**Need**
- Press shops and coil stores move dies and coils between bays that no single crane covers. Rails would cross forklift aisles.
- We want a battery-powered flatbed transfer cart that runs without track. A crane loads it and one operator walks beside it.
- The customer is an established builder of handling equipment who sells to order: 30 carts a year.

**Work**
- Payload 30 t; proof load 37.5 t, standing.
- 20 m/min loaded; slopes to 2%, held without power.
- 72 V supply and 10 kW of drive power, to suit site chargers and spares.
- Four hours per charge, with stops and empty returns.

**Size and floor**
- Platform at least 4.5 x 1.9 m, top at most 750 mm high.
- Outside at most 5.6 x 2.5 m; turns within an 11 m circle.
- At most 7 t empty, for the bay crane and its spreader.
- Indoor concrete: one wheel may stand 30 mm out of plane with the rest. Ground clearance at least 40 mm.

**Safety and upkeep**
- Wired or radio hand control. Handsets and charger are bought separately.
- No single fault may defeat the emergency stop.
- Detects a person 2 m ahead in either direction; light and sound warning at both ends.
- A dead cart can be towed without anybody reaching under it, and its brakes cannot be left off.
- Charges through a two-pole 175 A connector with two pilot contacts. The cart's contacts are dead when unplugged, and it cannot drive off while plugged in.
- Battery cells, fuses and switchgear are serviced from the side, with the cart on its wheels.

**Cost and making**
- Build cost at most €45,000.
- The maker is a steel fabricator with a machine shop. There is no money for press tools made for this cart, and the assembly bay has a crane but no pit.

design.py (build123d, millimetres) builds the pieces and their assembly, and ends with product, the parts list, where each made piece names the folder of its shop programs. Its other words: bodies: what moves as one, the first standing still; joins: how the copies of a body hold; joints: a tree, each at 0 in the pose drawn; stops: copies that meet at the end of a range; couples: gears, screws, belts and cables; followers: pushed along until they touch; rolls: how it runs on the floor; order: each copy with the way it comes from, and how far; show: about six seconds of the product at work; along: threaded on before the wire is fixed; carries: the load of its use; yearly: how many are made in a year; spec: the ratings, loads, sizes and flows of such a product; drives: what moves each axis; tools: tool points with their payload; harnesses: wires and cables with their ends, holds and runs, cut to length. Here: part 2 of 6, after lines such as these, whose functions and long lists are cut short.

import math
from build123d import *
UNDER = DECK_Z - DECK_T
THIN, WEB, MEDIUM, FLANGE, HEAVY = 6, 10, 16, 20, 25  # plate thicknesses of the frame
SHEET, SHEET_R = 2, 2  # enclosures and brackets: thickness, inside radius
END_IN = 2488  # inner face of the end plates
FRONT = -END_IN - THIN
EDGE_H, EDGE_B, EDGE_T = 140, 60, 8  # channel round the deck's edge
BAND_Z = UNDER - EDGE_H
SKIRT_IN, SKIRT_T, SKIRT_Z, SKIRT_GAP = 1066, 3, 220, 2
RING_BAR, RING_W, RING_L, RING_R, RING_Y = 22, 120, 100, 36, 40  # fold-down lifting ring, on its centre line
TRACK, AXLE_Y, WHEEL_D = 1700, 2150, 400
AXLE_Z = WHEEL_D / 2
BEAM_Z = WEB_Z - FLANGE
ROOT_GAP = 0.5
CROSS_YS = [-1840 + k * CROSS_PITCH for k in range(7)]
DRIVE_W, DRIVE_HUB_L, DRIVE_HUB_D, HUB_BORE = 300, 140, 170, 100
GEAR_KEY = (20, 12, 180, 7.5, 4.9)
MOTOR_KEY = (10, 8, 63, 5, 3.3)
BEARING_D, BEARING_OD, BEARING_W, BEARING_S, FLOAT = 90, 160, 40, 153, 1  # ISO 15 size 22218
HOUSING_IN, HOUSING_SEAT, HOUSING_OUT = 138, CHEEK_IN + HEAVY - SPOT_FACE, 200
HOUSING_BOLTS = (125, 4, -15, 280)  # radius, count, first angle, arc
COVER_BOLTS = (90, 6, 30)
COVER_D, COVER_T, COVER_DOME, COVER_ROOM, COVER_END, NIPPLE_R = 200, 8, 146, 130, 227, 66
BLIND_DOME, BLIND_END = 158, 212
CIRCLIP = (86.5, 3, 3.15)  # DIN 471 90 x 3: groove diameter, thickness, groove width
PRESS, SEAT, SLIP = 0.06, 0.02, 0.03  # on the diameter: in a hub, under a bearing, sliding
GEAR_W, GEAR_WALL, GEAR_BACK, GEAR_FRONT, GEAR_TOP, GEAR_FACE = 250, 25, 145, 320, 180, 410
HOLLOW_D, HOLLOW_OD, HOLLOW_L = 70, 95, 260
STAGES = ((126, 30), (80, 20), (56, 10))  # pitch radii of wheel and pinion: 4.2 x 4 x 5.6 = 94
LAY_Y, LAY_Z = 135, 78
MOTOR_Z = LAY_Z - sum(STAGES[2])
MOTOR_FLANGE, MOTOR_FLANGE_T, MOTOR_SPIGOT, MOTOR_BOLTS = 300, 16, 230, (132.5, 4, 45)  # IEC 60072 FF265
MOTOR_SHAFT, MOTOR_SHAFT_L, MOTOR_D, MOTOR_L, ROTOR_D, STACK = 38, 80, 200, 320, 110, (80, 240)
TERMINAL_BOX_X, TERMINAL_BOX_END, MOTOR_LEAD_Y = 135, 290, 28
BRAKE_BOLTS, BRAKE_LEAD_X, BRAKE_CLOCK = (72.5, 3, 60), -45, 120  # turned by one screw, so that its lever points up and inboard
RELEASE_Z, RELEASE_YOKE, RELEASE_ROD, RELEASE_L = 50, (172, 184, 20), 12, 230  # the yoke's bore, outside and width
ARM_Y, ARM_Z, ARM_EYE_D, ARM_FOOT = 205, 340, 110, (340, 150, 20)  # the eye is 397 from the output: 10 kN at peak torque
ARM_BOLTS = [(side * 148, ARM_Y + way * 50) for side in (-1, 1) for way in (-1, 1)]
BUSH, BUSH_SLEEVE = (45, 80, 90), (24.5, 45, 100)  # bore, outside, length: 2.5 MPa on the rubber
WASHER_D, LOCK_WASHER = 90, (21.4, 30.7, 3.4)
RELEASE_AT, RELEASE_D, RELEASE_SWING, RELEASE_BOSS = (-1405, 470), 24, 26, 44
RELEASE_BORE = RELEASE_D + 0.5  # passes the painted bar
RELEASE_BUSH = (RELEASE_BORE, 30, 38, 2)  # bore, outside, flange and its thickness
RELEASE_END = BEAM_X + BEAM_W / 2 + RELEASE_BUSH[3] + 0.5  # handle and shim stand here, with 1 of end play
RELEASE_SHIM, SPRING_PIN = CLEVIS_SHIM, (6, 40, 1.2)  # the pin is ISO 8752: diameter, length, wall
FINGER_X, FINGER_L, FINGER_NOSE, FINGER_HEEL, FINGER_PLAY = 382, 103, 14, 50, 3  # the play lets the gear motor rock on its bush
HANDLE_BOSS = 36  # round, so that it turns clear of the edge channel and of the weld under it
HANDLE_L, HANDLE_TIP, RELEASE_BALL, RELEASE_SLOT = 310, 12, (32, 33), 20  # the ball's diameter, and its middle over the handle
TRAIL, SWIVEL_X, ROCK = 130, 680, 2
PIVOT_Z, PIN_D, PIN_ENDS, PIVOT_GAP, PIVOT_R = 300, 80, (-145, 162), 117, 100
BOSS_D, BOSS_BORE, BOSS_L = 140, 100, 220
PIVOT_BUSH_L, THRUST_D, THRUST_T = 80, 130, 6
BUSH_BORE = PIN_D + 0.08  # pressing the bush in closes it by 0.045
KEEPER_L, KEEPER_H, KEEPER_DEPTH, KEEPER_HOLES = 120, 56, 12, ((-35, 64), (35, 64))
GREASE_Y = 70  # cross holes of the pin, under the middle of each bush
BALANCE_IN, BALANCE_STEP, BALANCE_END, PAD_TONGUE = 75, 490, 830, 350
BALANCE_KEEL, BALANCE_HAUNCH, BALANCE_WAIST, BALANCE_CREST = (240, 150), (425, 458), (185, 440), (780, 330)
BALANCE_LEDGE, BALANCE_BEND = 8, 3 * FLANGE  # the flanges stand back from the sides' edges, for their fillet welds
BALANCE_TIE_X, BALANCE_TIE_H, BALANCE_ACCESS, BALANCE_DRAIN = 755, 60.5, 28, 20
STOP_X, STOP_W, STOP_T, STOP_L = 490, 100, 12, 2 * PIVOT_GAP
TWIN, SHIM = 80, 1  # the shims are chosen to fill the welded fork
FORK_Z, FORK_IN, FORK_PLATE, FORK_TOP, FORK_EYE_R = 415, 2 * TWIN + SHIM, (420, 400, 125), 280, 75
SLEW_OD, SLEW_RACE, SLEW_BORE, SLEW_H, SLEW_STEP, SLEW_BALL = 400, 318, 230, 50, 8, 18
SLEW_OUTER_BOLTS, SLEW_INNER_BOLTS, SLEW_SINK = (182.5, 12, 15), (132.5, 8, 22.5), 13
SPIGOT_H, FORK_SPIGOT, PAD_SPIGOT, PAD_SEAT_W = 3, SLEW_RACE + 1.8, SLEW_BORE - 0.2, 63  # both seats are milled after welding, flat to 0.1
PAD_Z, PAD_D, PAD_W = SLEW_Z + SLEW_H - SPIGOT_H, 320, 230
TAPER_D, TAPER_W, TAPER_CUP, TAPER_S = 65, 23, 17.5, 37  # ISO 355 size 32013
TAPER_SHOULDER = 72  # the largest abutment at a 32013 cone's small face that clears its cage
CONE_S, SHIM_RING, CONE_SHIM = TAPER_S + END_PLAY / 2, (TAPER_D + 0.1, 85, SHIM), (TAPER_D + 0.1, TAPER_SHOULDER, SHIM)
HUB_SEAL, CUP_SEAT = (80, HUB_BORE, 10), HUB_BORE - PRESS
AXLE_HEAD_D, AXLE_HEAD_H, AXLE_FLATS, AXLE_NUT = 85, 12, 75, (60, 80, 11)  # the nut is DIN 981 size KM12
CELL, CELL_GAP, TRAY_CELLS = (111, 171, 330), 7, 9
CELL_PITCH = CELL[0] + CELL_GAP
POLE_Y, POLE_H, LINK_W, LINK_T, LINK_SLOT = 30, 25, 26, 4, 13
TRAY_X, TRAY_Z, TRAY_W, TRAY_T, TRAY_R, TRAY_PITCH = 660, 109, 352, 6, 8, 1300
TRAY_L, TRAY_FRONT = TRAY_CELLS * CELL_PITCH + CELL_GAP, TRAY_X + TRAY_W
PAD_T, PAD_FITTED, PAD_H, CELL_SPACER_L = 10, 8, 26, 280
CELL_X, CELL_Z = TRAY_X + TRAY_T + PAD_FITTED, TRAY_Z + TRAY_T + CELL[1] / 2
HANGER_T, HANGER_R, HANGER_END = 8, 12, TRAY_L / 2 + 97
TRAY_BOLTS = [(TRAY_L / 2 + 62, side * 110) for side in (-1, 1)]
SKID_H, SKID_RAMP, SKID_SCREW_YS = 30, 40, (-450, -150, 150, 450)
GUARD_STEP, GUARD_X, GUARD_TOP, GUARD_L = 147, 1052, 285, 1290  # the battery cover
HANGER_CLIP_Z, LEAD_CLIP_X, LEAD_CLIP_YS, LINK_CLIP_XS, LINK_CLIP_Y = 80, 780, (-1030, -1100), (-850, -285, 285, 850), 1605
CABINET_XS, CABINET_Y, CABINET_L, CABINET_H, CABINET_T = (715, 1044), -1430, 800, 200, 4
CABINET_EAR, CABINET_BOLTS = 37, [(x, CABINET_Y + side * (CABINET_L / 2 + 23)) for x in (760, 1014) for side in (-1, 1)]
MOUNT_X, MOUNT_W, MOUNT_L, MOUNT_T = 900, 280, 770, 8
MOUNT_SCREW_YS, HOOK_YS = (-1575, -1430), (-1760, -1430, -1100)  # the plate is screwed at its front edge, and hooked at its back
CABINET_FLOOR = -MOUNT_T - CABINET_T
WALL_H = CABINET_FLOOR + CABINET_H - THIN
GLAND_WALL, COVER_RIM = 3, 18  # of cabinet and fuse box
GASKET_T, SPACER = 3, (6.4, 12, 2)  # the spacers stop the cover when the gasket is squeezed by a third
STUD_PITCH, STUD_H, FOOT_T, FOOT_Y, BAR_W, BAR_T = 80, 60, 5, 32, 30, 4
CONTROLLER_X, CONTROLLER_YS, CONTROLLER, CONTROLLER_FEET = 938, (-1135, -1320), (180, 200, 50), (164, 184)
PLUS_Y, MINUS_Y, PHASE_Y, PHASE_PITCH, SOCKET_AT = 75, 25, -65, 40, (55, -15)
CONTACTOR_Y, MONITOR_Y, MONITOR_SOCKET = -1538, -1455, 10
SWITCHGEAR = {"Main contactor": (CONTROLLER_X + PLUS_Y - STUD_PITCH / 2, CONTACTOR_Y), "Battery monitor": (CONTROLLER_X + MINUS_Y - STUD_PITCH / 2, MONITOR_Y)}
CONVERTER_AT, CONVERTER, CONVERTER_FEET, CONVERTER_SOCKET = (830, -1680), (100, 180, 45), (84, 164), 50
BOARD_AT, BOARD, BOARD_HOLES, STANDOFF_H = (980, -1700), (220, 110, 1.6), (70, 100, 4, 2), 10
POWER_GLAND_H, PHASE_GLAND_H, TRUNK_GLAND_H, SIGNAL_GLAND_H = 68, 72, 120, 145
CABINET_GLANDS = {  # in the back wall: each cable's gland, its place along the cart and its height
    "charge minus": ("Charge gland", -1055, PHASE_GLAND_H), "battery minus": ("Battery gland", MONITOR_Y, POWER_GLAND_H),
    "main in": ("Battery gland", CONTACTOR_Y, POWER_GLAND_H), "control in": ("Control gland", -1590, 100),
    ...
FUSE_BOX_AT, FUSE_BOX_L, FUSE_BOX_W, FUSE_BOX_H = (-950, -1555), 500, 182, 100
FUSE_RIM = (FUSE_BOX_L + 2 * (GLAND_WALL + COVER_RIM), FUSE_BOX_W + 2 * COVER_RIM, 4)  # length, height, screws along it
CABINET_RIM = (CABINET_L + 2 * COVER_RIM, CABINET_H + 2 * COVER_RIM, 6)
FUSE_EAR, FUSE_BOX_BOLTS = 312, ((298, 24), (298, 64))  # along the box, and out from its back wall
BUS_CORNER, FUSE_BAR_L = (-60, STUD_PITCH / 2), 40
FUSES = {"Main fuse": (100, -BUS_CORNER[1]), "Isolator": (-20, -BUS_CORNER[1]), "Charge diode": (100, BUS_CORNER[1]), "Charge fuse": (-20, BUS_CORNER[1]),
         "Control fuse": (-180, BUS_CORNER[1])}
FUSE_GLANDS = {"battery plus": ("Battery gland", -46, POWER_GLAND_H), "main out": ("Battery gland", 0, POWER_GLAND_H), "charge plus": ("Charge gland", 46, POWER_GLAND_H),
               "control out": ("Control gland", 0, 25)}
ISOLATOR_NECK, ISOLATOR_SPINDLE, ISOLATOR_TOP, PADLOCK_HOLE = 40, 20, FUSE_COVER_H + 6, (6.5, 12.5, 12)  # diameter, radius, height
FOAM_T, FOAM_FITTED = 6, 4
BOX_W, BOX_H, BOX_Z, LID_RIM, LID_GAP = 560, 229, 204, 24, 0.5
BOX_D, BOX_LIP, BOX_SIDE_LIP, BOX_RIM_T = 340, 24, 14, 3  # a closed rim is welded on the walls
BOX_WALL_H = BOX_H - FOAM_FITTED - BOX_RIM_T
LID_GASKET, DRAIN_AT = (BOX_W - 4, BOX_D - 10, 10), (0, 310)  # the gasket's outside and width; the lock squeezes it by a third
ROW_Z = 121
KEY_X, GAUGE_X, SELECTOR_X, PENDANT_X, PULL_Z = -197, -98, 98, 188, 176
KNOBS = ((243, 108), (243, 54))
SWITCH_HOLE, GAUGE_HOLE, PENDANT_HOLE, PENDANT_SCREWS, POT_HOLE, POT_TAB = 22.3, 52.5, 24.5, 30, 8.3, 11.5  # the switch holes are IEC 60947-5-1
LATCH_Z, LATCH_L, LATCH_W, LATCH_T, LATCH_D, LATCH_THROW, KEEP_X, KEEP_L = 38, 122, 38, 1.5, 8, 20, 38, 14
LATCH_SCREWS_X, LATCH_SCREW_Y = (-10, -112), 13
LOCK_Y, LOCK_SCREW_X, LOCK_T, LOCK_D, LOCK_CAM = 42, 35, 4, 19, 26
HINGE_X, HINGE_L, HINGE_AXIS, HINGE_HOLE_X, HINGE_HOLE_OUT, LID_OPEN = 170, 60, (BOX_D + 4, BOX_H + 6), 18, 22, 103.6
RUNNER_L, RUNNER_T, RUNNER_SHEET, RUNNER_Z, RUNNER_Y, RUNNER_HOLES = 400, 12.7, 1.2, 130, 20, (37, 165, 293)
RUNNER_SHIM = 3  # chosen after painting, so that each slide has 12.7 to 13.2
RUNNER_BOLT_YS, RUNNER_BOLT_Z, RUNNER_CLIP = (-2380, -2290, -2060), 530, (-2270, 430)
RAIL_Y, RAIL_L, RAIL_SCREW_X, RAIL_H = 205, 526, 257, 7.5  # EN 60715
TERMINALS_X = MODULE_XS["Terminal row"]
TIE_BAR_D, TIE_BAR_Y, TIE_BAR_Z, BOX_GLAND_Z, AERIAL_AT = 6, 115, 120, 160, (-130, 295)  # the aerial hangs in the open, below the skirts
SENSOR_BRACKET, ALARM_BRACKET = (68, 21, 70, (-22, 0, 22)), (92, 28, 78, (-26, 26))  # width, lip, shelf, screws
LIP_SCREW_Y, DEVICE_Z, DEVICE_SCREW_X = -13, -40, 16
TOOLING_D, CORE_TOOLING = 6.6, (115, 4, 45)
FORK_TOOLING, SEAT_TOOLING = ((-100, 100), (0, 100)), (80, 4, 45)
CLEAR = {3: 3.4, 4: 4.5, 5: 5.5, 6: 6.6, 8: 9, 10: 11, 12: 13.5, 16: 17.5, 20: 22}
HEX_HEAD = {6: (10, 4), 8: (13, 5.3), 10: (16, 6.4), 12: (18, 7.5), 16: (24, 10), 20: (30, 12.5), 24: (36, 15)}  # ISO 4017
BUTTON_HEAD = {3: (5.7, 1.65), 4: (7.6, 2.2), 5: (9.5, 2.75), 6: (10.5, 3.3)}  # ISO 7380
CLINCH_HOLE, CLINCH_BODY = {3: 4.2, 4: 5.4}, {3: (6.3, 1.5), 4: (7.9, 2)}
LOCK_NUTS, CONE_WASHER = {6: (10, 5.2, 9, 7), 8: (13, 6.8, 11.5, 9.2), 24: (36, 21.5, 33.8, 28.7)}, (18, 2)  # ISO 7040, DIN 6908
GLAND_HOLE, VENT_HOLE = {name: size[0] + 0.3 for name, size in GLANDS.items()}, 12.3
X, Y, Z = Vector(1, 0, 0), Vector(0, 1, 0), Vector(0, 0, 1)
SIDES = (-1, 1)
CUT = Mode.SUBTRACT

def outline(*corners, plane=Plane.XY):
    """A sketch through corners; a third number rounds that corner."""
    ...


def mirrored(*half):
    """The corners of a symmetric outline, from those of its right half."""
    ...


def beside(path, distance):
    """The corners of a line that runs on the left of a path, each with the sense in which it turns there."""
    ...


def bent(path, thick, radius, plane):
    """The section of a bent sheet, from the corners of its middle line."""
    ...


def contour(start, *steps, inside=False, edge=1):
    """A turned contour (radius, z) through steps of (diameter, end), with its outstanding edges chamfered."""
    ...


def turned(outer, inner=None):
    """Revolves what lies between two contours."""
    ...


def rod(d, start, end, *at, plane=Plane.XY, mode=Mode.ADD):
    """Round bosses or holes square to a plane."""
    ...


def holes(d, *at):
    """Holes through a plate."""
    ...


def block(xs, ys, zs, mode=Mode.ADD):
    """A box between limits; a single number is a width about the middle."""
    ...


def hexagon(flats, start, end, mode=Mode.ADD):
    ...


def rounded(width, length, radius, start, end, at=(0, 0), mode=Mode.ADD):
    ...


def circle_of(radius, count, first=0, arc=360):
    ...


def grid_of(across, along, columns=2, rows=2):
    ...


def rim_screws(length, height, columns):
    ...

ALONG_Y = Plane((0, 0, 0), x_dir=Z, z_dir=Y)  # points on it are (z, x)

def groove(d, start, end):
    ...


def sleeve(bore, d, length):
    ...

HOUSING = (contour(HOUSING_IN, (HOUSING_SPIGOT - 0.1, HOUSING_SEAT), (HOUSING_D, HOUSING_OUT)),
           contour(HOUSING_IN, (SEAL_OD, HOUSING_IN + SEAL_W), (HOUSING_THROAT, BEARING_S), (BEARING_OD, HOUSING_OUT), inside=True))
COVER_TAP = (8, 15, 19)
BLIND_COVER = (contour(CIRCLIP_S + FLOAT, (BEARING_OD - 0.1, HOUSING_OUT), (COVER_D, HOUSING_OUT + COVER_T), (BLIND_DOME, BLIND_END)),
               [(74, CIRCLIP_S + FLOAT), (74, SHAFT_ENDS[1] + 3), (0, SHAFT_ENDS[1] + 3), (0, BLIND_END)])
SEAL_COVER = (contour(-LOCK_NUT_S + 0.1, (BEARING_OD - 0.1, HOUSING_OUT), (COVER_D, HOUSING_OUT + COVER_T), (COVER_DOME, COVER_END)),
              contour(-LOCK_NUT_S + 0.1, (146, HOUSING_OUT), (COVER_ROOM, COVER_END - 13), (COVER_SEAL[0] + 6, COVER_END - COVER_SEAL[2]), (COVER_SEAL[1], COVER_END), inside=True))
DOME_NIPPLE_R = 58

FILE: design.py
def make_bearing_housing():
    with BuildPart() as housing:
        turned(*HOUSING)
        rod(CLEAR[20], HOUSING_SEAT, HOUSING_OUT, *circle_of(*HOUSING_BOLTS), mode=CUT)
        rod(COVER_TAP[0], HOUSING_OUT - COVER_TAP[1], HOUSING_OUT, *circle_of(*COVER_BOLTS), mode=CUT)
        rod(6.8, HOUSING_OUT - COVER_TAP[2], HOUSING_OUT, *circle_of(*COVER_BOLTS), mode=CUT)
    return housing.part


def make_blind_cover():
    with BuildPart() as cover:
        turned(*BLIND_COVER)
        rod(CLEAR[8], HOUSING_OUT, HOUSING_OUT + COVER_T, *circle_of(*COVER_BOLTS), mode=CUT)
        rod(10, HOUSING_OUT, BLIND_END, (0, -NIPPLE_R), mode=CUT)
    return cover.part


def make_seal_cover():
    with BuildPart() as cover:
        turned(*SEAL_COVER)
        rod(CLEAR[8], HOUSING_OUT, HOUSING_OUT + COVER_T, *circle_of(*COVER_BOLTS), mode=CUT)
        rod(10, HOUSING_OUT, COVER_END, (0, -DOME_NIPPLE_R), mode=CUT)
    return cover.part


def make_shaft_washer():
    """The shaft bolt draws it onto the gearbox's hollow shaft, and that against the drive shaft's shoulder."""
    with BuildPart() as washer:
        Cylinder(WASHER_D / 2, WEB)
        holes(21, (0, 0))
    return washer.part


# ---- Towing release; the shaft's axis is z
HANDLE_X = -RELEASE_END - MEDIUM / 2
RELEASE_PINS = ((HANDLE_X, 90 - RELEASE_SWING), (-FINGER_X, 180), (FINGER_X, 180), (RELEASE_END + RELEASE_SHIM[2] + SPRING_PIN[0] / 2, 180))  # place and direction


def make_release_shaft():
    with BuildPart() as shaft:
        Cylinder(RELEASE_D / 2, 2 * (RELEASE_END + MEDIUM))
        for x, angle in RELEASE_PINS:
            rod(SPRING_PIN[0], -RELEASE_D, RELEASE_D, (0, x), plane=Plane.YZ.rotated((0, 0, angle)), mode=CUT)
    return shaft.part


def make_release_finger():
    """Its nose presses a brake's lever, its throat passes the cross beam's edge, and at rest its heel lies on that beam."""
    boss, beam = RELEASE_BOSS / 2, CROSS_YS[1] - RELEASE_AT[0]
    nose = GEAR_FACE + MOTOR_L + RELEASE_Z - AXLE_Y - RELEASE_AT[0] - RELEASE_ROD / 2 - FINGER_PLAY
    with BuildPart() as finger:
        extrude(outline((-boss, FINGER_HEEL, 20), (-boss, -FINGER_L, 20), (nose, -FINGER_L, FINGER_NOSE), (nose, 2 * FINGER_NOSE - FINGER_L, 10), (6, -60, 10), (6, -38, 10),
                        (boss, -boss, 10), (boss, boss, 10), (beam, beam, 5), (beam, FINGER_HEEL, 5)), MEDIUM / 2, both=True)
        holes(RELEASE_BORE, (0, 0))
        rod(SPRING_PIN[0], -boss, boss, plane=Plane.YZ, mode=CUT)
    return finger.part


def make_release_handle():
    """Lifted, its tip lies under the edge channel."""
    boss, tip, top = HANDLE_BOSS / 2, HANDLE_L + HANDLE_TIP, BAND_Z - RELEASE_AT[1]
    with BuildPart() as handle:
        extrude(outline((-boss, boss, boss - 1), (-boss, -boss, boss - 1), (boss, -boss), (tip, -HANDLE_TIP, 10), (tip, top, 10), (tip - RELEASE_BOSS, top), (boss, boss)), MEDIUM / 2, both=True)
        holes(RELEASE_BORE, (0, 0))
        holes(8, (HANDLE_L, 0))
        rod(SPRING_PIN[0], -boss, boss, plane=ALONG_Y, mode=CUT)
    return handle.part


# ---- Balance beam and casters
# The beam is a closed box from tip to tip, since the casters' trail twists it: 88 kN on each gives 140 MPa at the waist and 175 at the haunch.
BALANCE_TOP = [(x, PIVOT_Z + (UNDER - STOP_T - PIVOT_Z - x * math.sin(math.radians(ROCK))) / math.cos(math.radians(ROCK)), 60) for x in BALANCE_CREST] + [(*BALANCE_WAIST, 80)]


def make_balance_side():
    """Its crest falls outward, to lie flat on the stop block."""
    seat = PAD_Z + HEAVY
    with BuildPart() as side:
        extrude(outline(*mirrored((*BALANCE_KEEL, 60), (*BALANCE_HAUNCH, 190), (BALANCE_STEP, PAD_Z), (BALANCE_STEP, seat), (BALANCE_END, seat), (BALANCE_END, 555, 20),
                                  *BALANCE_TOP)), HEAVY / 2, both=True)
        holes(BOSS_D + 0.2, (0, PIVOT_Z))
    return side.part


def balance_flange(edge, side):
    """A bent plate between the sides, along their upper (1) or lower (-1) edge."""
    middle = list(beside(mirrored(*edge), side * (BALANCE_LEDGE + FLANGE / 2)))
    extrude(bent(middle, FLANGE, BALANCE_BEND, Plane.XZ), BALANCE_IN, both=True)


def make_balance_upper_flange():
    """Its holes pass the inner screws of each slewing ring."""
    (u, v), (x, z, _) = circle_of(*SLEW_INNER_BOLTS)[0], BALANCE_TOP[0]
    with BuildPart() as flange:
        balance_flange(BALANCE_TOP, 1)
        for side in SIDES:
            crest = Plane(Pos(side * x, 0, z) * Rot(0, side * ROCK, 0))
            rod(BALANCE_ACCESS, -2 * FLANGE, 0, *[(side * (SWIVEL_X - u - x), way * v) for way in SIDES], plane=crest, mode=CUT)
    return flange.part


def make_balance_lower_flange():
    """Its ends are butt-welded to the tongues of the swivel pads."""
    keel = Vector(BALANCE_KEEL)
    slope = (Vector(BALANCE_HAUNCH) - keel).normalized()
    end = keel + slope * ((PAD_Z - keel.Y - (BALANCE_LEDGE + FLANGE) * slope.X) / slope.Y)
    with BuildPart() as flange:
        balance_flange([(end.X, end.Y), BALANCE_KEEL], -1)
        rod(BALANCE_DRAIN, 0, PIVOT_Z, mode=CUT)
    return flange.part


def make_balance_tie():
    """Shuts the box's end."""
    with BuildPart() as tie:
        block(2 * BALANCE_IN, (0, BALANCE_TIE_H), MEDIUM)
    return tie.part


def ring_seat(spigot, outside, side):
    """Faces one side of a plate round the spigot that centres a slewing ring."""
    face, seat = side * HEAVY / 2, side * (HEAVY / 2 - SPIGOT_H)
    revolve(outline((spigot / 2, seat), (outside / 2, seat), (outside / 2, face), (spigot / 2, face), plane=Plane.XZ), Axis.Z, mode=CUT)


def make_swivel_pad(faced=True):
    """Its tongue runs on between the side plates, as the lower flange of the beam's neck."""
    with BuildPart() as pad:
        Cylinder(PAD_D / 2, HEAVY)
        block((BALANCE_STEP - SWIVEL_X, 0), PAD_W, HEAVY)
        block((PAD_TONGUE - SWIVEL_X, 0), 2 * (BALANCE_IN - ROOT_GAP), HEAVY)
        holes(18, *circle_of(*SLEW_INNER_BOLTS))
        holes(TOOLING_D, *circle_of(*SEAT_TOOLING))
        if faced:
            ring_seat(PAD_SPIGOT, PAD_SPIGOT + 2 * PAD_SEAT_W, -1)
    return pad.part


PIVOT_BOSS = contour(-BOSS_L / 2, (BOSS_D, BOSS_L / 2)), contour(-BOSS_L / 2, (BOSS_BORE, BOSS_L / 2), inside=True)
PIVOT_BUSH = contour(-PIVOT_BUSH_L, (BOSS_BORE + PRESS, 0), (THRUST_D, THRUST_T)), contour(-PIVOT_BUSH_L, (BUSH_BORE, THRUST_T), inside=True)
PIN_STEPS = ((PIN_D - 2 * SLIP, PIN_ENDS[1]),)
KEEPER_Y = PIVOT_GAP + HEAVY
NIPPLE_TAP = (10, 10, 9)  # thread, its depth, the grease way


def make_pivot_boss():
    with BuildPart() as boss:
        turned(*PIVOT_BOSS)
    return boss.part


def make_pivot_bush():
    with BuildPart() as bush:
        turned(*PIVOT_BUSH)
    return bush.part


def make_pivot_pin():
    with BuildPart() as pin:
        turned(contour(PIN_ENDS[0], *PIN_STEPS, edge=2))
        block(PIN_D, (PIN_D / 2 - KEEPER_DEPTH, PIN_D), (KEEPER_Y - 0.25, KEEPER_Y + WEB + 0.25), CUT)
        for end, way in zip(PIN_ENDS, SIDES):
            rod(NIPPLE_TAP[0], end, end - way * NIPPLE_TAP[1], mode=CUT)
            rod(NIPPLE_TAP[2], end, way * (GREASE_Y - 5), mode=CUT)
            rod(5.5, 0, PIN_D, (0, way * GREASE_Y), plane=Plane.YZ, mode=CUT)
    return pin.part


def make_keeper_plate():
    with BuildPart() as keeper:
        rounded(KEEPER_L, KEEPER_H, 5, -WEB / 2, WEB / 2, (0, PIN_D / 2 - KEEPER_DEPTH + KEEPER_H / 2))
        holes(CLEAR[12], *KEEPER_HOLES)
    return keeper.part


def make_fork_plate(faced=True):
    with BuildPart() as plate:
        rounded(*FORK_PLATE, -HEAVY / 2, HEAVY / 2)
        holes(12, *circle_of(*SLEW_OUTER_BOLTS))
        holes(TOOLING_D, *circle_of(*SEAT_TOOLING))
        if faced:
            ring_seat(FORK_SPIGOT, 2 * SLEW_OD, 1)
    return plate.part


def make_fork_cheek():
    """The origin is on the axle, which trails the swivel toward +x."""
    top = [(side * FORK_TOP / 2 - TRAIL, FORK_Z - AXLE_Z) for side in SIDES]
    touch = [math.atan2(v, u) - side * math.acos(FORK_EYE_R / math.hypot(u, v)) for side, (u, v) in zip(SIDES, top)]
    left, right = [(FORK_EYE_R * math.cos(a), FORK_EYE_R * math.sin(a)) for a in touch]
    with BuildPart() as cheek:
        with BuildSketch():
            with BuildLine():
                Polyline(right, top[1], top[0], left)
                ThreePointArc(left, (0, -FORK_EYE_R), right)
            make_face()
        extrude(amount=HEAVY / 2, both=True)
        holes(TAPER_D, (0, 0))
        holes(TOOLING_D, *FORK_TOOLING)
    return cheek.part


FORK_OUT = FORK_IN + HEAVY
AXLE_END = -FORK_OUT - 15
AXLE_RELIEF = (AXLE_NUT[0] - 3, -FORK_OUT - 1, 4 - FORK_OUT)
AXLE_STEPS = ((AXLE_NUT[0], AXLE_RELIEF[2]), (TAPER_D - SLIP, FORK_OUT), (AXLE_HEAD_D, FORK_OUT + AXLE_HEAD_H))
CONE_SPACER = sleeve(TAPER_D + 0.2, TAPER_SHOULDER, 2 * CONE_S - SHIM)
SEAL_RING = sleeve(TAPER_D + 0.1, HUB_SEAL[0], TWIN - CONE_S - TAPER_W)


def make_caster_axle():
    with BuildPart() as axle:
        turned(contour(AXLE_END, *AXLE_STEPS))
        groove(*AXLE_RELIEF)
        for side in SIDES:
            block(AXLE_HEAD_D, (side * AXLE_FLATS / 2, side * AXLE_HEAD_D), (FORK_OUT, FORK_OUT + AXLE_HEAD_H), CUT)
    return axle.part


def make_cone_spacer():
    with BuildPart() as spacer:
        turned(*CONE_SPACER)
    return spacer.part


def make_seal_sleeve():
    with BuildPart() as ring:
        turned(*SEAL_RING)
    return ring.part


# ---- Battery
def make_battery_tray():
    with BuildPart() as tray:
        back, floor = TRAY_X + TRAY_T / 2, TRAY_Z + TRAY_T / 2
        extrude(bent([(back, CELL_Z + CELL[1] / 2), (back, floor), (TRAY_FRONT, floor)], TRAY_T, TRAY_R, Plane.XZ), TRAY_L / 2, both=True)
    return tray.part


def make_tray_hanger():
    """Its flange lies on z = 0 and its wall shields the tray's end; it is fitted upside down."""
    with BuildPart() as hanger:
        wall = (TRAY_L + HANGER_T) / 2
        extrude(bent([(HANGER_END, HANGER_T / 2), (wall, HANGER_T / 2), (wall, BEAM_Z - TRAY_Z)], HANGER_T, HANGER_R, Plane.XZ), TRAY_W / 2, both=True)
        holes(19, *TRAY_BOLTS)
        rod(6, 0, HANGER_END, (0, HANGER_CLIP_Z), plane=Plane.YZ, mode=CUT)
    return hanger.part


SKID_SCREWS = [(y, TRAY_Z - SKID_H / 2 + 3) for y in SKID_SCREW_YS]


def make_tray_skid():
    """Stiffens the tray's open edge, and meets a bump before the tray does."""
    with BuildPart() as skid:
        extrude(outline(*mirrored((TRAY_L / 2 - SKID_RAMP, TRAY_Z - SKID_H), (TRAY_L / 2, TRAY_Z - WEB), (TRAY_L / 2, TRAY_Z))), WEB / 2, both=True)
        holes(6, *SKID_SCREWS)
    return skid.part


def make_battery_cover():
    """Its foot holds the cells in, and its upright guards the links; it is open above, for the gas."""
    with BuildPart() as cover:
        foot, step, upright = TRAY_FRONT + SKIRT_T / 2, GUARD_STEP + SKIRT_T / 2, GUARD_X + SKIRT_T / 2
        extrude(bent([(foot, TRAY_Z - SKID_H + 6), (foot, step), (upright, step), (upright, GUARD_TOP)], SKIRT_T, SKIRT_T, Plane.XZ), GUARD_L / 2, both=True)
        rod(7.5, TRAY_FRONT, TRAY_FRONT + SKIRT_T, *SKID_SCREWS, plane=Plane.YZ, mode=CUT)
    return cover.part


def make_clamp_pad():
    """Takes up the cells' differences in length."""
    with BuildPart() as pad:
        Box(TRAY_L - CELL_GAP, PAD_H, PAD_T)
    return pad.part


def make_cell_spacer():
    """Keeps the cooling gap, and gives way to a cell that is 2 over or under its width."""
    with BuildPart() as spacer:
        Box(CELL_SPACER_L, PAD_H, PAD_T)
    return spacer.part


def make_cell_link():
    with BuildPart() as link:
        with BuildSketch():
            SlotCenterToCenter(CELL_PITCH, LINK_W)
            with GridLocations(CELL_PITCH, 0, 2, 1):
                SlotOverall(LINK_SLOT, CLEAR[8], mode=CUT)
        extrude(amount=LINK_T / 2, both=True)
    return link.part


# ---- Power cabinet
GEAR_POLES = {name: [(x - side * STUD_PITCH / 2, y) for side in SIDES] for name, (x, y) in SWITCHGEAR.items()}  # the bus bar's stud, the lead's stud
PLATE_SCREWS = [(MOUNT_X + MOUNT_W / 2 - 6, y) for y in MOUNT_SCREW_YS]


def make_power_cabinet():
    """Floor and ends."""
    with BuildPart() as shell:
        wall, floor = (CABINET_L - CABINET_T) / 2, CABINET_FLOOR + CABINET_T / 2
        path = [(CABINET_Y + y, z) for y, z in mirrored((wall, WALL_H), (wall, floor))]
        extrude(bent(path, CABINET_T, CABINET_T, Plane.YZ.offset(CABINET_XS[0])), CABINET_XS[1] - CABINET_XS[0], dir=X)
        holes(4, *PLATE_SCREWS)
    return shell.part


def make_cabinet_back():
    with BuildPart() as back:
        half = CABINET_L / 2 - CABINET_T
        extrude(outline(*mirrored((half, -MOUNT_T, CABINET_T), (half, WALL_H))), GLAND_WALL / 2, both=True)
        holes(VENT_HOLE, (0, SIGNAL_GLAND_H))
        for name, y, z in CABINET_GLANDS.values():
            holes(GLAND_HOLE[name], (y - CABINET_Y, z))
    return back.part


def make_cabinet_roof():
    """Its ears are bolted under the box beam's flange."""
    with BuildPart() as roof:
        rounded(CABINET_XS[1] - CABINET_XS[0], CABINET_L + 2 * CABINET_EAR, 8, -THIN / 2, THIN / 2, (sum(CABINET_XS) / 2, CABINET_Y))
        holes(10, *CABINET_BOLTS)
    return roof.part


def rim_plate(rim, thick, hole):
    rounded(*rim[:2], 8, -thick / 2, thick / 2)
    holes(hole, *rim_screws(*rim))


def cabinet_frame(thick, hole):
    """Its sill is level with the floor, so that the mounting plate slides out."""
    with BuildPart() as rim:
        rim_plate(CABINET_RIM, thick, hole)
        rounded(CABINET_L - 2 * CABINET_T, CABINET_H - 2 * CABINET_T, CABINET_T, -thick, thick, mode=CUT)
    return rim.part


def make_cabinet_rim():
    return cabinet_frame(THIN, 5)


def make_cabinet_gasket():
    """Its holes keep the spacers captive."""
    return cabinet_frame(GASKET_T, SPACER[1] - 0.5)


def make_cabinet_cover():
    with BuildPart() as cover:
        rim_plate(CABINET_RIM, SHEET, SPACER[0])
    return cover.part


def make_plate_hook():
    """Stands on the cabinet's floor, and holds the mounting plate's back edge down."""
    with BuildPart() as hook:
        back, edge = CABINET_XS[0] + GLAND_WALL + 2, MOUNT_X - MOUNT_W / 2
        extrude(outline((back, -MOUNT_T), (edge - 1, -MOUNT_T), (edge - 1, 0.5), (edge + 12, 0.5), (edge + 12, 8), (back, 8)), THIN / 2, both=True)
    return hook.part


def make_cabinet_tie_bar():
    with BuildPart() as bar:
        Cylinder(TIE_BAR_D / 2, CABINET_L - 2 * CABINET_T)
    return bar.part


GEAR_FEET = [(0, side * FOOT_Y) for side in SIDES]
DEVICE_SCREWS = ([(x + u, y + v) for x, y in SWITCHGEAR.values() for u, v in GEAR_FEET]
                 + [(CONTROLLER_X + v, y + u) for y in CONTROLLER_YS for u, v in grid_of(*CONTROLLER_FEET)]
                 + [(CONVERTER_AT[0] + u, CONVERTER_AT[1] + v) for u, v in grid_of(*CONVERTER_FEET)])
STANDOFFS = [(BOARD_AT[0] + v, BOARD_AT[1] + u) for u, v in grid_of(*BOARD_HOLES)]


def make_mounting_plate():
    """Carries the switchgear, and spreads the controllers' heat over the cabinet's floor."""
    with BuildPart() as plate:
        rounded(MOUNT_W, MOUNT_L, 6, -MOUNT_T / 2, MOUNT_T / 2, (MOUNT_X, CABINET_Y))
        holes(CLEAR[4], *PLATE_SCREWS)
        holes(5, *DEVICE_SCREWS)
        holes(3, *STANDOFFS)
    return plate.part


def bus_bar(legs, bolts):
    with BuildPart() as bar:
        for a, b in legs:
            block(*[(min(p, q) - BAR_W / 2, max(p, q) + BAR_W / 2) for p, q in zip(a, b)], BAR_T)
        fillet(bar.edges().filter_by(Axis.Z), 6)
        holes(CLEAR[8], *bolts)
    return bar.part


CORNER_STUDS = [(0, 0), (-STUD_PITCH, 0), (0, -STUD_PITCH)]
FUSE_BAR_STUDS = grid_of(FUSE_BAR_L, 0, 2, 1)
PLUS_STUDS = [(CONTROLLER_X + PLUS_Y, y) for y in (*CONTROLLER_YS, CONTACTOR_Y)]
MINUS_STUDS = [(CONTROLLER_X + MINUS_Y, y) for y in (*CONTROLLER_YS, MONITOR_Y)]


def make_corner_bus_bar():
    return bus_bar([(CORNER_STUDS[0], end) for end in CORNER_STUDS[1:]], CORNER_STUDS)


def make_fuse_bus_bar():
    return bus_bar([FUSE_BAR_STUDS], FUSE_BAR_STUDS)


def make_plus_bus_bar():
    return bus_bar([(PLUS_STUDS[0], PLUS_STUDS[-1])], PLUS_STUDS)


def make_minus_bus_bar():
    return bus_bar([(MINUS_STUDS[0], MINUS_STUDS[-1])], MINUS_STUDS)


def make_relay_board():
    with BuildPart() as board:
        block(BOARD[0], BOARD[1], (0, BOARD[2]))
        holes(3.2, *grid_of(*BOARD_HOLES))
    return board.part


# ---- Fuse box
FUSE_FEET = [(x + u, y + v) for x, y in FUSES.values() for u, v in GEAR_FEET]
FUSE_WALL_MIDDLE = FUSE_BOX_H / 2 - THIN


def make_fuse_box():
    with BuildPart() as shell:
        wall, top = (FUSE_BOX_W - THIN) / 2, FUSE_BOX_H - THIN
        extrude(bent([(-wall, top), (-wall, -THIN / 2), (wall, -THIN / 2), (wall, top)], THIN, THIN, Plane.YZ), FUSE_BOX_L / 2, both=True)
        holes(5, *FUSE_FEET)
    return shell.part


def make_fuse_box_end():
    """Its ear lies on z = 0, under the beam's flange; it is fitted upside down."""
    with BuildPart() as end:
        wall = (FUSE_BOX_L + GLAND_WALL) / 2
        extrude(bent([(FUSE_EAR, GLAND_WALL / 2), (wall, GLAND_WALL / 2), (wall, FUSE_BOX_W)], GLAND_WALL, GLAND_WALL, Plane.XZ), FUSE_BOX_H / 2, both=True)
        holes(10, *[(u, h - FUSE_WALL_MIDDLE) for u, h in FUSE_BOX_BOLTS])
    return end.part


def make_fuse_box_gland_end():
    with BuildPart() as end:
        add(make_fuse_box_end())
        for name, v, h in FUSE_GLANDS.values():
            rod(GLAND_HOLE[name], 0, FUSE_EAR, (FUSE_WALL_MIDDLE - h, FUSE_BOX_W / 2 + v), plane=Plane.YZ, mode=CUT)
    return end.part


def fuse_box_frame(thick, hole):
    with BuildPart() as rim:
        rim_plate(FUSE_RIM, thick, hole)
        rounded(FUSE_BOX_L - 4, FUSE_BOX_W - 2 * THIN - 4, 4, -thick, thick, mode=CUT)
    return rim.part


def make_fuse_box_rim():
    return fuse_box_frame(THIN, 5)


def make_fuse_box_gasket():
    return fuse_box_frame(GASKET_T, SPACER[1] - 0.5)


def make_fuse_box_cover():
    with BuildPart() as cover:
        rim_plate(FUSE_RIM, SHEET, SPACER[0])
        holes(ISOLATOR_NECK + 2, FUSES["Isolator"])
    return cover.part


def make_isolator_gasket():
    with BuildPart() as ring:
        Cylinder(ISOLATOR_NECK / 2 + 8, FOAM_T)
        holes(ISOLATOR_NECK - 1.5, (0, 0))
    return ring.part


# ---- Control box and brackets
def make_control_box():
    with BuildPart() as shell:
        half = SHEET / 2
        path = [(half, BOX_WALL_H), (half, half), (BOX_D - half, half), (BOX_D - half, BOX_WALL_H)]
        extrude(bent(path, SHEET, SHEET_R, Plane.YZ), BOX_W / 2, both=True)
        front = {SWITCH_HOLE: [(x, ROW_Z) for x in (KEY_X, 0, SELECTOR_X)], GAUGE_HOLE: [(GAUGE_X, ROW_Z)], PENDANT_HOLE: [(PENDANT_X, ROW_Z)],
                 CLEAR[8]: [(0, PULL_Z)], POT_HOLE: KNOBS, 3.2: [(x + POT_TAB, z) for x, z in KNOBS],
                 CLINCH_HOLE[3]: [(PENDANT_X + u, ROW_Z + v) for u, v in grid_of(PENDANT_SCREWS, PENDANT_SCREWS)],
                 CLINCH_HOLE[4]: [(-BOX_W / 2 - x, LATCH_Z + side * LATCH_SCREW_Y) for x in LATCH_SCREWS_X for side in SIDES]}
        rear = {GLAND_HOLE["Trunk gland"]: [(TERMINALS_X, BOX_GLAND_Z)],
                CLINCH_HOLE[4]: [(side * HINGE_X + way * HINGE_HOLE_X, HINGE_AXIS[1] - HINGE_HOLE_OUT) for side in SIDES for way in SIDES]}
        for wall, y in ((front, 0), (rear, BOX_D - SHEET)):
            for d, places in wall.items():
                rod(d, y, y + SHEET, *[(z, x) for x, z in places], plane=ALONG_Y, mode=CUT)
        holes(CLINCH_HOLE[4], *[(side * RAIL_SCREW_X, RAIL_Y) for side in SIDES])
        holes(6.5, AERIAL_AT)
        holes(VENT_HOLE, DRAIN_AT)
    return shell.part


def make_box_side():
    with BuildPart() as side:
        extrude(outline((SHEET, SHEET, SHEET_R), (BOX_D - SHEET, SHEET, SHEET_R), (BOX_D - SHEET, BOX_WALL_H), (SHEET, BOX_WALL_H)), SHEET / 2, both=True)
        holes(CLINCH_HOLE[4], *[(RUNNER_Y + y, RUNNER_Z) for y in RUNNER_HOLES])
    return side.part


def make_box_rim():
    with BuildPart() as rim:
        Box(BOX_W, BOX_D, BOX_RIM_T)
        rounded(BOX_W - 2 * BOX_SIDE_LIP, BOX_D - 2 * BOX_LIP, 6, -BOX_RIM_T, BOX_RIM_T, mode=CUT)
    return rim.part


def make_lid_gasket():
    width, depth, band = LID_GASKET
    with BuildPart() as gasket:
        rounded(width, depth, band + 3, -FOAM_T / 2, FOAM_T / 2)
        rounded(width - 2 * band, depth - 2 * band, 3, -FOAM_T, FOAM_T, mode=CUT)
    return gasket.part


def make_tie_bar():
    with BuildPart() as bar:
        Cylinder(TIE_BAR_D / 2, BOX_W - 2 * SHEET)
    return bar.part


def make_box_lid():
    """Its underside lies on z = 0; the rims hang over the box's front and sides."""
    with BuildPart() as lid:
        half, low = SHEET / 2, SHEET - LID_RIM
        side, front, relief = BOX_W / 2 + SHEET_R + half, -LID_GAP - half, SHEET_R + half + 0.5
        extrude(bent([(-side, low), (-side, half), (side, half), (side, low)], SHEET, SHEET_R, Plane.XZ.offset(SHEET - BOX_D)), BOX_D - SHEET - front - relief, dir=-Y)
        extrude(bent([(front, low), (front, half), (BOX_LIP, half)], SHEET, SHEET_R, Plane.YZ), side - relief, both=True)
        rounded(LOCK_CAM + 11, LOCK_D + 1, 3, 0, SHEET, (LOCK_CAM / 2 - 4.5, LOCK_Y), CUT)  # the lock's cam passes it sideways
        holes(CLINCH_HOLE[4], *[(way * LOCK_SCREW_X, LOCK_Y) for way in SIDES])
        holes(CLINCH_HOLE[4], *[(x * HINGE_X + way * HINGE_HOLE_X, HINGE_AXIS[0] - HINGE_HOLE_OUT - 12) for x in SIDES for way in SIDES])
    return lid.part

def make_runner_plate():
    with BuildPart() as plate:
        front, step, rear, low = FRONT + RUNNER_Y - 4, EDGE_B - END_IN + 8, RUNNER_BOLT_YS[-1] + 30, BOX_Z + RUNNER_Z - 35
        extrude(outline((front, low, 8), (rear, low, 8), (rear, RUNNER_BOLT_Z + 25, 8), (step, RUNNER_BOLT_Z + 25, 8), (step, BAND_Z - 8, 6), (front, BAND_Z - 8, 8)), THIN / 2, both=True)
        holes(CLEAR[8], *[(y, RUNNER_BOLT_Z) for y in RUNNER_BOLT_YS])
        holes(4, *[(FRONT + RUNNER_Y + y, BOX_Z + RUNNER_Z) for y in RUNNER_HOLES])
        holes(6, RUNNER_CLIP)
    return plate.part


def make_runner_shim():
    with BuildPart() as shim:
        first, last = RUNNER_BOLT_YS[0], RUNNER_BOLT_YS[-1]
        rounded(last - first + 50, 50, 5, -RUNNER_SHIM / 2, RUNNER_SHIM / 2, ((first + last) / 2, RUNNER_BOLT_Z))
        holes(10, *[(y, RUNNER_BOLT_Z) for y in RUNNER_BOLT_YS])
    return shim.part


SHELF_Y = SHEET_R + SHEET  # a bracket's shelf, above the window's sill


def window_bracket(width, lip, shelf, screws):
    """Its lip lies on the outside of the end plate, and its shelf reaches in over the sill."""
    with BuildPart() as bracket:
        extrude(bent([(-lip, SHEET / 2), (SHELF_Y - SHEET / 2, SHEET / 2), (SHELF_Y - SHEET / 2, -shelf)], SHEET, SHEET_R, Plane.YZ), width / 2, both=True)
        holes(CLEAR[5], *[(x, LIP_SCREW_Y) for x in screws])
        rod(CLEAR[4], 0, SHELF_Y, *[(DEVICE_Z, side * DEVICE_SCREW_X) for side in SIDES], plane=ALONG_Y, mode=CUT)
    return bracket.part


def make_sensor_bracket():
    return window_bracket(*SENSOR_BRACKET)


def make_alarm_bracket():
    return window_bracket(*ALARM_BRACKET)


# ---- Bought: fasteners, seals and bearings
def make_bolt(d, length):
    flats, height = HEX_HEAD[d]
    with BuildPart() as bolt:
        hexagon(flats, 0, height)
        rod(d, -length, 0)
    return bolt.part


def make_sprung_bolt(length):
    """M8, with a captive conical spring washer that bears on z = 0."""
    with BuildPart() as bolt:
        with Locations((0, 0, CONE_WASHER[1])):
            add(make_bolt(8, length))
        rod(CONE_WASHER[0], 0, CONE_WASHER[1])
    return bolt.part


def make_cap_screw(d, length):
    with BuildPart() as screw:
        rod(1.5 * d + (d < 12), 0, d)
        rod(d, -length, 0)
        hexagon(round(0.8 * d), d / 2, d, CUT)
    return screw.part


def make_button_screw(d, length):
    head, height = BUTTON_HEAD[d]
    with BuildPart() as screw:
        turned([(d / 2, -length), (d / 2, 0), (head / 2, 0), (head / 2, 0.2 * height), (0.4 * head, 0.65 * height), (0.25 * head, height)])
        hexagon(0.6 * d, 0.3 * height, height, CUT)
    return screw.part


def make_nut(d, flats, height):
    with BuildPart() as nut:
        hexagon(flats, 0, height)
        rod(d, 0, height, mode=CUT)
    return nut.part


def make_lock_nut(d):
    flats, height, insert, top = LOCK_NUTS[d]
    with BuildPart() as nut:
        hexagon(flats, 0, height)
        rod(insert, height, top)
        rod(d, 0, top, mode=CUT)
    return nut.part


def make_clinch_nut(d):
    with BuildPart() as nut:
        rod(CLINCH_BODY[d][0], 0, CLINCH_BODY[d][1])
        rod(CLINCH_HOLE[d], -0.9, 0)
        holes(d, (0, 0))
    return nut.part


def make_washer(bore, d, thick):
    with BuildPart() as washer:
        rod(d, 0, thick)
        rod(bore, 0, thick, mode=CUT)
    return washer.part


def make_ring_nut(d, outside, height):
    with BuildPart() as nut:
        add(make_washer(d, outside, height))
        with PolarLocations(outside / 2, 4):
            Box((outside - d) / 4, outside / 12, 2 * height, mode=CUT)
    return nut.part


def make_key(key):
    with BuildPart() as bar:
        with BuildSketch():
            SlotOverall(key[2], key[0])
        extrude(amount=key[1])
        chamfer(bar.edges().filter_by(Plane.XY), 0.5)
    return bar.part


def make_spring_pin():
    d, length, wall = SPRING_PIN
    with BuildPart() as pin:
        turned(contour(-length, (d, 0), edge=0.6), [(d / 2 - wall, -length), (d / 2 - wall, 0)])
        block(0.7, (0, d), (-length, 0), CUT)
    return pin.part


def make_release_bush():
    bore, d, flange, thick = RELEASE_BUSH
    with BuildPart() as bush:
        turned(contour(-WEB - 2, (d, 0), (flange, thick), edge=0.5), contour(-WEB - 2, (bore, thick), inside=True))
    return bush.part


def make_release_knob():
    with BuildPart() as knob:
        with Locations((0, 0, RELEASE_BALL[1])):
            Sphere(RELEASE_BALL[0] / 2)
        rod(13, 0, RELEASE_BALL[1])
        rod(8, -14, 0)
    return knob.part


def make_circlip():
    with BuildPart() as clip:
        add(make_washer(CIRCLIP[0], 103, CIRCLIP[1]))
        block(8, (0, BEARING_D), (0, CIRCLIP[1]), CUT)
        holes(3.5, (-9, 47), (9, 47))
    return clip.part


def make_lip_seal(d, outside, width):
    """The air side lies on z = 0."""
    r, big = d / 2, outside / 2
    with BuildPart() as seal:
        revolve(outline((r + 2.5, 0), (big, 0), (big, width), (big - 2.5, width), (big - 2.5, 3), (r + 4, 3), (r + 4, width - 1), (r + 2.5, width - 1),
                        (r, 0.75 * width), (r, 0.65 * width), (r + 2.5, 3), plane=Plane.XZ), Axis.Z)
    return seal.part


def make_grease_nipple():
    with BuildPart() as nipple:
        turned([(5, -5.5), (5, 0), (3, 3), (2.45, 4.4), (2.45, 5.8), (3.25, 6.8), (3.25, 7.9), (1.6, 10.5)])
        hexagon(11, 0, 3)
    return nipple.part


def make_angled_nipple():
    with BuildPart() as nipple:
        rod(10, -5.5, 0)
        hexagon(11, 0, 12)
        rod(6.5, -14, 0, (7.5, 0), plane=ALONG_Y)
    return nipple.part


def make_drive_bearing_outer_ring():
    with BuildPart() as ring:
        Cylinder(BEARING_OD / 2, BEARING_W)
        chamfer(ring.edges().filter_by(GeomType.CIRCLE), 2)
        revolve(outline((0, -20), (70, -20), (73.5, 0), (70, 20), (0, 20), plane=Plane.XZ), Axis.Z, mode=CUT)
    return ring.part


def make_drive_bearing_inner_ring():
    """With its two rows of rollers, each drawn as a ring."""
    with BuildPart() as ring:
        half = [(BEARING_D / 2, 18), (BEARING_D / 2 + 2, 20), (53, 20), (53.5, 15), (70.3, 18), (73, 2.5), (55.5, 1)]
        revolve(outline(*half, *[(r, -z) for r, z in reversed(half)], plane=Plane.XZ), Axis.Z)
    return ring.part


def make_caster_bearing_outer_ring():
    with BuildPart() as cup:
        turned([(HUB_BORE / 2 - 1.5, 0), (HUB_BORE / 2, 1.5), (HUB_BORE / 2, TAPER_CUP)], [(43, 0), (48, TAPER_CUP)])
    return cup.part


def make_caster_bearing_inner_ring():
    with BuildPart() as cone:
        turned([(37.5, 0), (37, 3.5), (43.55, 2.1), (47.95, TAPER_CUP), (40.5, 19.5), (41, TAPER_W)], contour(0, (TAPER_D, TAPER_W), inside=True))
    return cone.part


def make_slewing_ring_outer():
    with BuildPart() as ring:
        top = SLEW_H - SLEW_STEP
        turned(contour(0, (SLEW_OD, top)), contour(0, (SLEW_RACE + 2, top), inside=True))
        with Locations((0, 0, SLEW_H / 2)):
            Torus(SLEW_RACE / 2, SLEW_BALL / 2 + 0.05, mode=CUT)
        rod(CLEAR[12], 0, top, *circle_of(*SLEW_OUTER_BOLTS), mode=CUT)
        rod(20, top - SLEW_SINK, top, *circle_of(*SLEW_OUTER_BOLTS), mode=CUT)
    return ring.part


def make_slewing_ring_inner():
    """With its balls, drawn as a ring."""
    with BuildPart() as ring:
        turned(contour(SLEW_STEP, (SLEW_RACE - 2, SLEW_H)), contour(SLEW_STEP, (SLEW_BORE, SLEW_H), inside=True))
        with Locations((0, 0, SLEW_H / 2)):
            Torus(SLEW_RACE / 2, SLEW_BALL / 2)
        rod(16, 0, SLEW_H, *circle_of(*SLEW_INNER_BOLTS), mode=CUT)
    return ring.part


def make_lifting_ring():
    """Its hinge bar lies on the x axis."""
    with BuildPart() as ring:
        with BuildSketch(mode=Mode.PRIVATE) as path:
            RectangleRounded(RING_W, RING_L, RING_R, align=(Align.CENTER, Align.MAX))
        with BuildSketch(Plane.YZ):
            Circle(RING_BAR / 2)
        sweep(path=path.sketch.wire())
    return ring.part


def make_torque_arm():
    """The gearbox maker's, drawn where it stands on the gearbox's foot."""
    with BuildPart() as arm:
        rounded(*ARM_FOOT[:2], 15, GEAR_TOP, GEAR_TOP + ARM_FOOT[2], (0, ARM_Y))
        web = [(ARM_Y + y, z) for y, z in mirrored((ARM_FOOT[1] / 2, GEAR_TOP + ARM_FOOT[2]), (ARM_EYE_D / 2 - 10, ARM_Z))]
        extrude(outline(*web, plane=Plane.YZ), 15, both=True)
        extrude(outline(*mirrored((ARM_FOOT[0] / 2 - 10, GEAR_TOP + ARM_FOOT[2]), (15, ARM_Z - ARM_EYE_D / 2)), plane=Plane.XZ.offset(-ARM_Y)), 10, both=True)
        rod(ARM_EYE_D, -BUSH[2] / 2, BUSH[2] / 2, (ARM_Y, ARM_Z), plane=Plane.YZ)
        rod(BUSH[1], -BUSH[2], BUSH[2], (ARM_Y, ARM_Z), plane=Plane.YZ, mode=CUT)
        rod(16, GEAR_TOP, GEAR_TOP + ARM_FOOT[2], *ARM_BOLTS, mode=CUT)
    return arm.part


# ---- Bought: gearbox, with its output along x and its input along y; gears are drawn to their pitch faces
FIRST_STAGE, BEVEL_WALL, LAY_HALF = (270, 300), (230, 265), GEAR_W / 2 - 7


def make_gearbox_case():
    with BuildPart() as case:
        block(GEAR_W, (-GEAR_BACK, GEAR_FRONT), (-GEAR_BACK, GEAR_TOP))
        fillet(case.edges().filter_by(Axis.X), 50)
        fillet(case.edges().filter_by(Plane.YZ), 8)
        rounded(*ARM_FOOT[:2], 15, GEAR_TOP - ARM_FOOT[2], GEAR_TOP, (0, ARM_Y))
        rod(CLEAR[16], GEAR_TOP - ARM_FOOT[2], GEAR_TOP, *ARM_BOLTS, mode=CUT)
        room = [(y, z, 38) for y, z in ((12 - GEAR_BACK, 12 - GEAR_BACK), (GEAR_FRONT - 12, 12 - GEAR_BACK), (GEAR_FRONT - 12, GEAR_TOP - 12), (12 - GEAR_BACK, GEAR_TOP - 12))]
        extrude(outline(*room, plane=Plane.YZ), GEAR_W / 2 - GEAR_WALL, both=True, mode=CUT)
        block(GEAR_W - GEAR_WALL, BEVEL_WALL, (20, GEAR_TOP - 6))
        rod(170, GEAR_FRONT - 5, GEAR_FACE, (MOTOR_Z, 0), plane=ALONG_Y)
        rod(MOTOR_FLANGE, GEAR_FACE - 20, GEAR_FACE, (MOTOR_Z, 0), plane=ALONG_Y)
        rod(MOTOR_SPIGOT + 0.1, GEAR_FACE - 5, GEAR_FACE, (MOTOR_Z, 0), plane=ALONG_Y, mode=CUT)
        rod(60.1, FIRST_STAGE[1], GEAR_FACE, (MOTOR_Z, 0), plane=ALONG_Y, mode=CUT)
        rod(95.1, GEAR_FACE - 24.1, GEAR_FACE, (MOTOR_Z, 0), plane=ALONG_Y, mode=CUT)
        rod(40.1, *BEVEL_WALL, (LAY_Z, 0), plane=ALONG_Y, mode=CUT)
        rod(12, GEAR_FACE - 20, GEAR_FACE, *[(MOTOR_Z + u, v) for u, v in circle_of(*MOTOR_BOLTS)], plane=ALONG_Y, mode=CUT)
        rod(HOLLOW_OD + 0.1, -GEAR_W, GEAR_W, plane=Plane.YZ, mode=CUT)
        rod(40.1, -LAY_HALF - 0.1, LAY_HALF + 0.1, (LAY_Y, LAY_Z), plane=Plane.YZ, mode=CUT)
        rod(24, GEAR_TOP - 1, GEAR_TOP + 14)  # filler and breather
    return case.part


def make_gearbox_output():
    with BuildPart() as shaft:
        rod(HOLLOW_OD, -HOLLOW_L / 2, HOLLOW_L / 2, plane=Plane.YZ)
        rod(HOLLOW_OD + 10, GEAR_WALL + 0.1 - GEAR_W / 2, GEAR_W / 2 - GEAR_WALL - 0.1, plane=Plane.YZ)
        rod(2 * STAGES[0][0] - 0.4, -80, -25, plane=Plane.YZ)
        rod(HOLLOW_D, -HOLLOW_L, HOLLOW_L, plane=Plane.YZ, mode=CUT)
        block(HOLLOW_L, GEAR_KEY[0], (0, HOLLOW_D / 2 + GEAR_KEY[4]), CUT)
    return shaft.part


def make_gearbox_layshaft():
    """Along z, from the apex of the bevel pair."""
    wheel, pinion = STAGES[1]
    with BuildPart() as shaft:
        rod(40, -LAY_HALF, LAY_HALF)
        rod(2 * STAGES[0][1], -82, -23)
        turned([(0.7 * wheel, 0.7 * pinion + 0.3), (wheel, pinion + 0.3), (wheel - 5, 42)])
    return shaft.part


def make_gearbox_bevel_shaft():
    wheel, pinion = STAGES[1]
    with BuildPart() as shaft:
        turned([(0.7 * pinion, 0.7 * wheel), (pinion, wheel), (pinion, FIRST_STAGE[1] - LAY_Y)])
        rod(2 * STAGES[2][0] - 0.4, FIRST_STAGE[0] - LAY_Y, FIRST_STAGE[1] - LAY_Y)
        for start in (BEVEL_WALL[0] - 5.1, BEVEL_WALL[1] + 0.1):  # its bearings, on both sides of the wall
            rod(52, start - LAY_Y, start + 5 - LAY_Y)
    return shaft.part


def make_gearbox_input():
    """Along z, from the motor's flange face."""
    with BuildPart() as shaft:
        rod(2 * STAGES[2][1], FIRST_STAGE[0] - GEAR_FACE, -10)
        rod(60, FIRST_STAGE[1] + 3 - GEAR_FACE, -6)
        rod(95, -24, -6)  # its bearing
        rod(70, FIRST_STAGE[1] + 3 - GEAR_FACE, GEAR_FRONT - 12.1 - GEAR_FACE)
        rod(MOTOR_SHAFT, -MOTOR_SHAFT_L - 2, 0, mode=CUT)
        block(MOTOR_KEY[0], (0, MOTOR_SHAFT / 2 + MOTOR_KEY[4]), (-MOTOR_SHAFT_L, 0), CUT)
    return shaft.part


# ---- Bought: motor and brake, along z from the flange face
MOTOR_BEARINGS = (8, MOTOR_L - 26)


def make_motor_housing():
    with BuildPart() as housing:
        rod(MOTOR_FLANGE, 0, MOTOR_FLANGE_T)
        rod(MOTOR_SPIGOT, -4, 0)
        rod(MOTOR_D, 0, MOTOR_L)
        with Locations((0, 0, 175)), PolarLocations(MOTOR_D / 2 + 5, 20):
            Box(18, 5, 230)
        block((MOTOR_D / 2 - 20, TERMINAL_BOX_X + 32), 120, (TERMINAL_BOX_END - 130, TERMINAL_BOX_END - 20))
        rod(34, TERMINAL_BOX_END - 20, TERMINAL_BOX_END, (TERMINAL_BOX_X, MOTOR_LEAD_Y))
        rod(18, TERMINAL_BOX_END - 20, TERMINAL_BOX_END, (TERMINAL_BOX_X, -MOTOR_LEAD_Y))
        rod(MOTOR_D - 20, 30, MOTOR_L - 30, mode=CUT)
        rod(80, MOTOR_BEARINGS[0], MOTOR_BEARINGS[1] + 18, mode=CUT)
        rod(50, -4, MOTOR_L, mode=CUT)
        holes(14.5, *circle_of(*MOTOR_BOLTS))
        rod(8, MOTOR_L - 18, MOTOR_L, *circle_of(*BRAKE_BOLTS), mode=CUT)
    return housing.part


def make_motor_stator():
    with BuildPart() as stator:
        rod(MOTOR_D - 40, STACK[0] - 35, STACK[1] + 35)  # the windings' heads
        rod(ROTOR_D + 2, 0, MOTOR_L, mode=CUT)
        fillet(stator.edges().filter_by(GeomType.CIRCLE), 10)
        rod(MOTOR_D - 20, *STACK)
        rod(ROTOR_D + 2, *STACK, mode=CUT)
    return stator.part


MOTOR_KEY_Z, BRAKE_KEY_Z = -42, MOTOR_L + 16
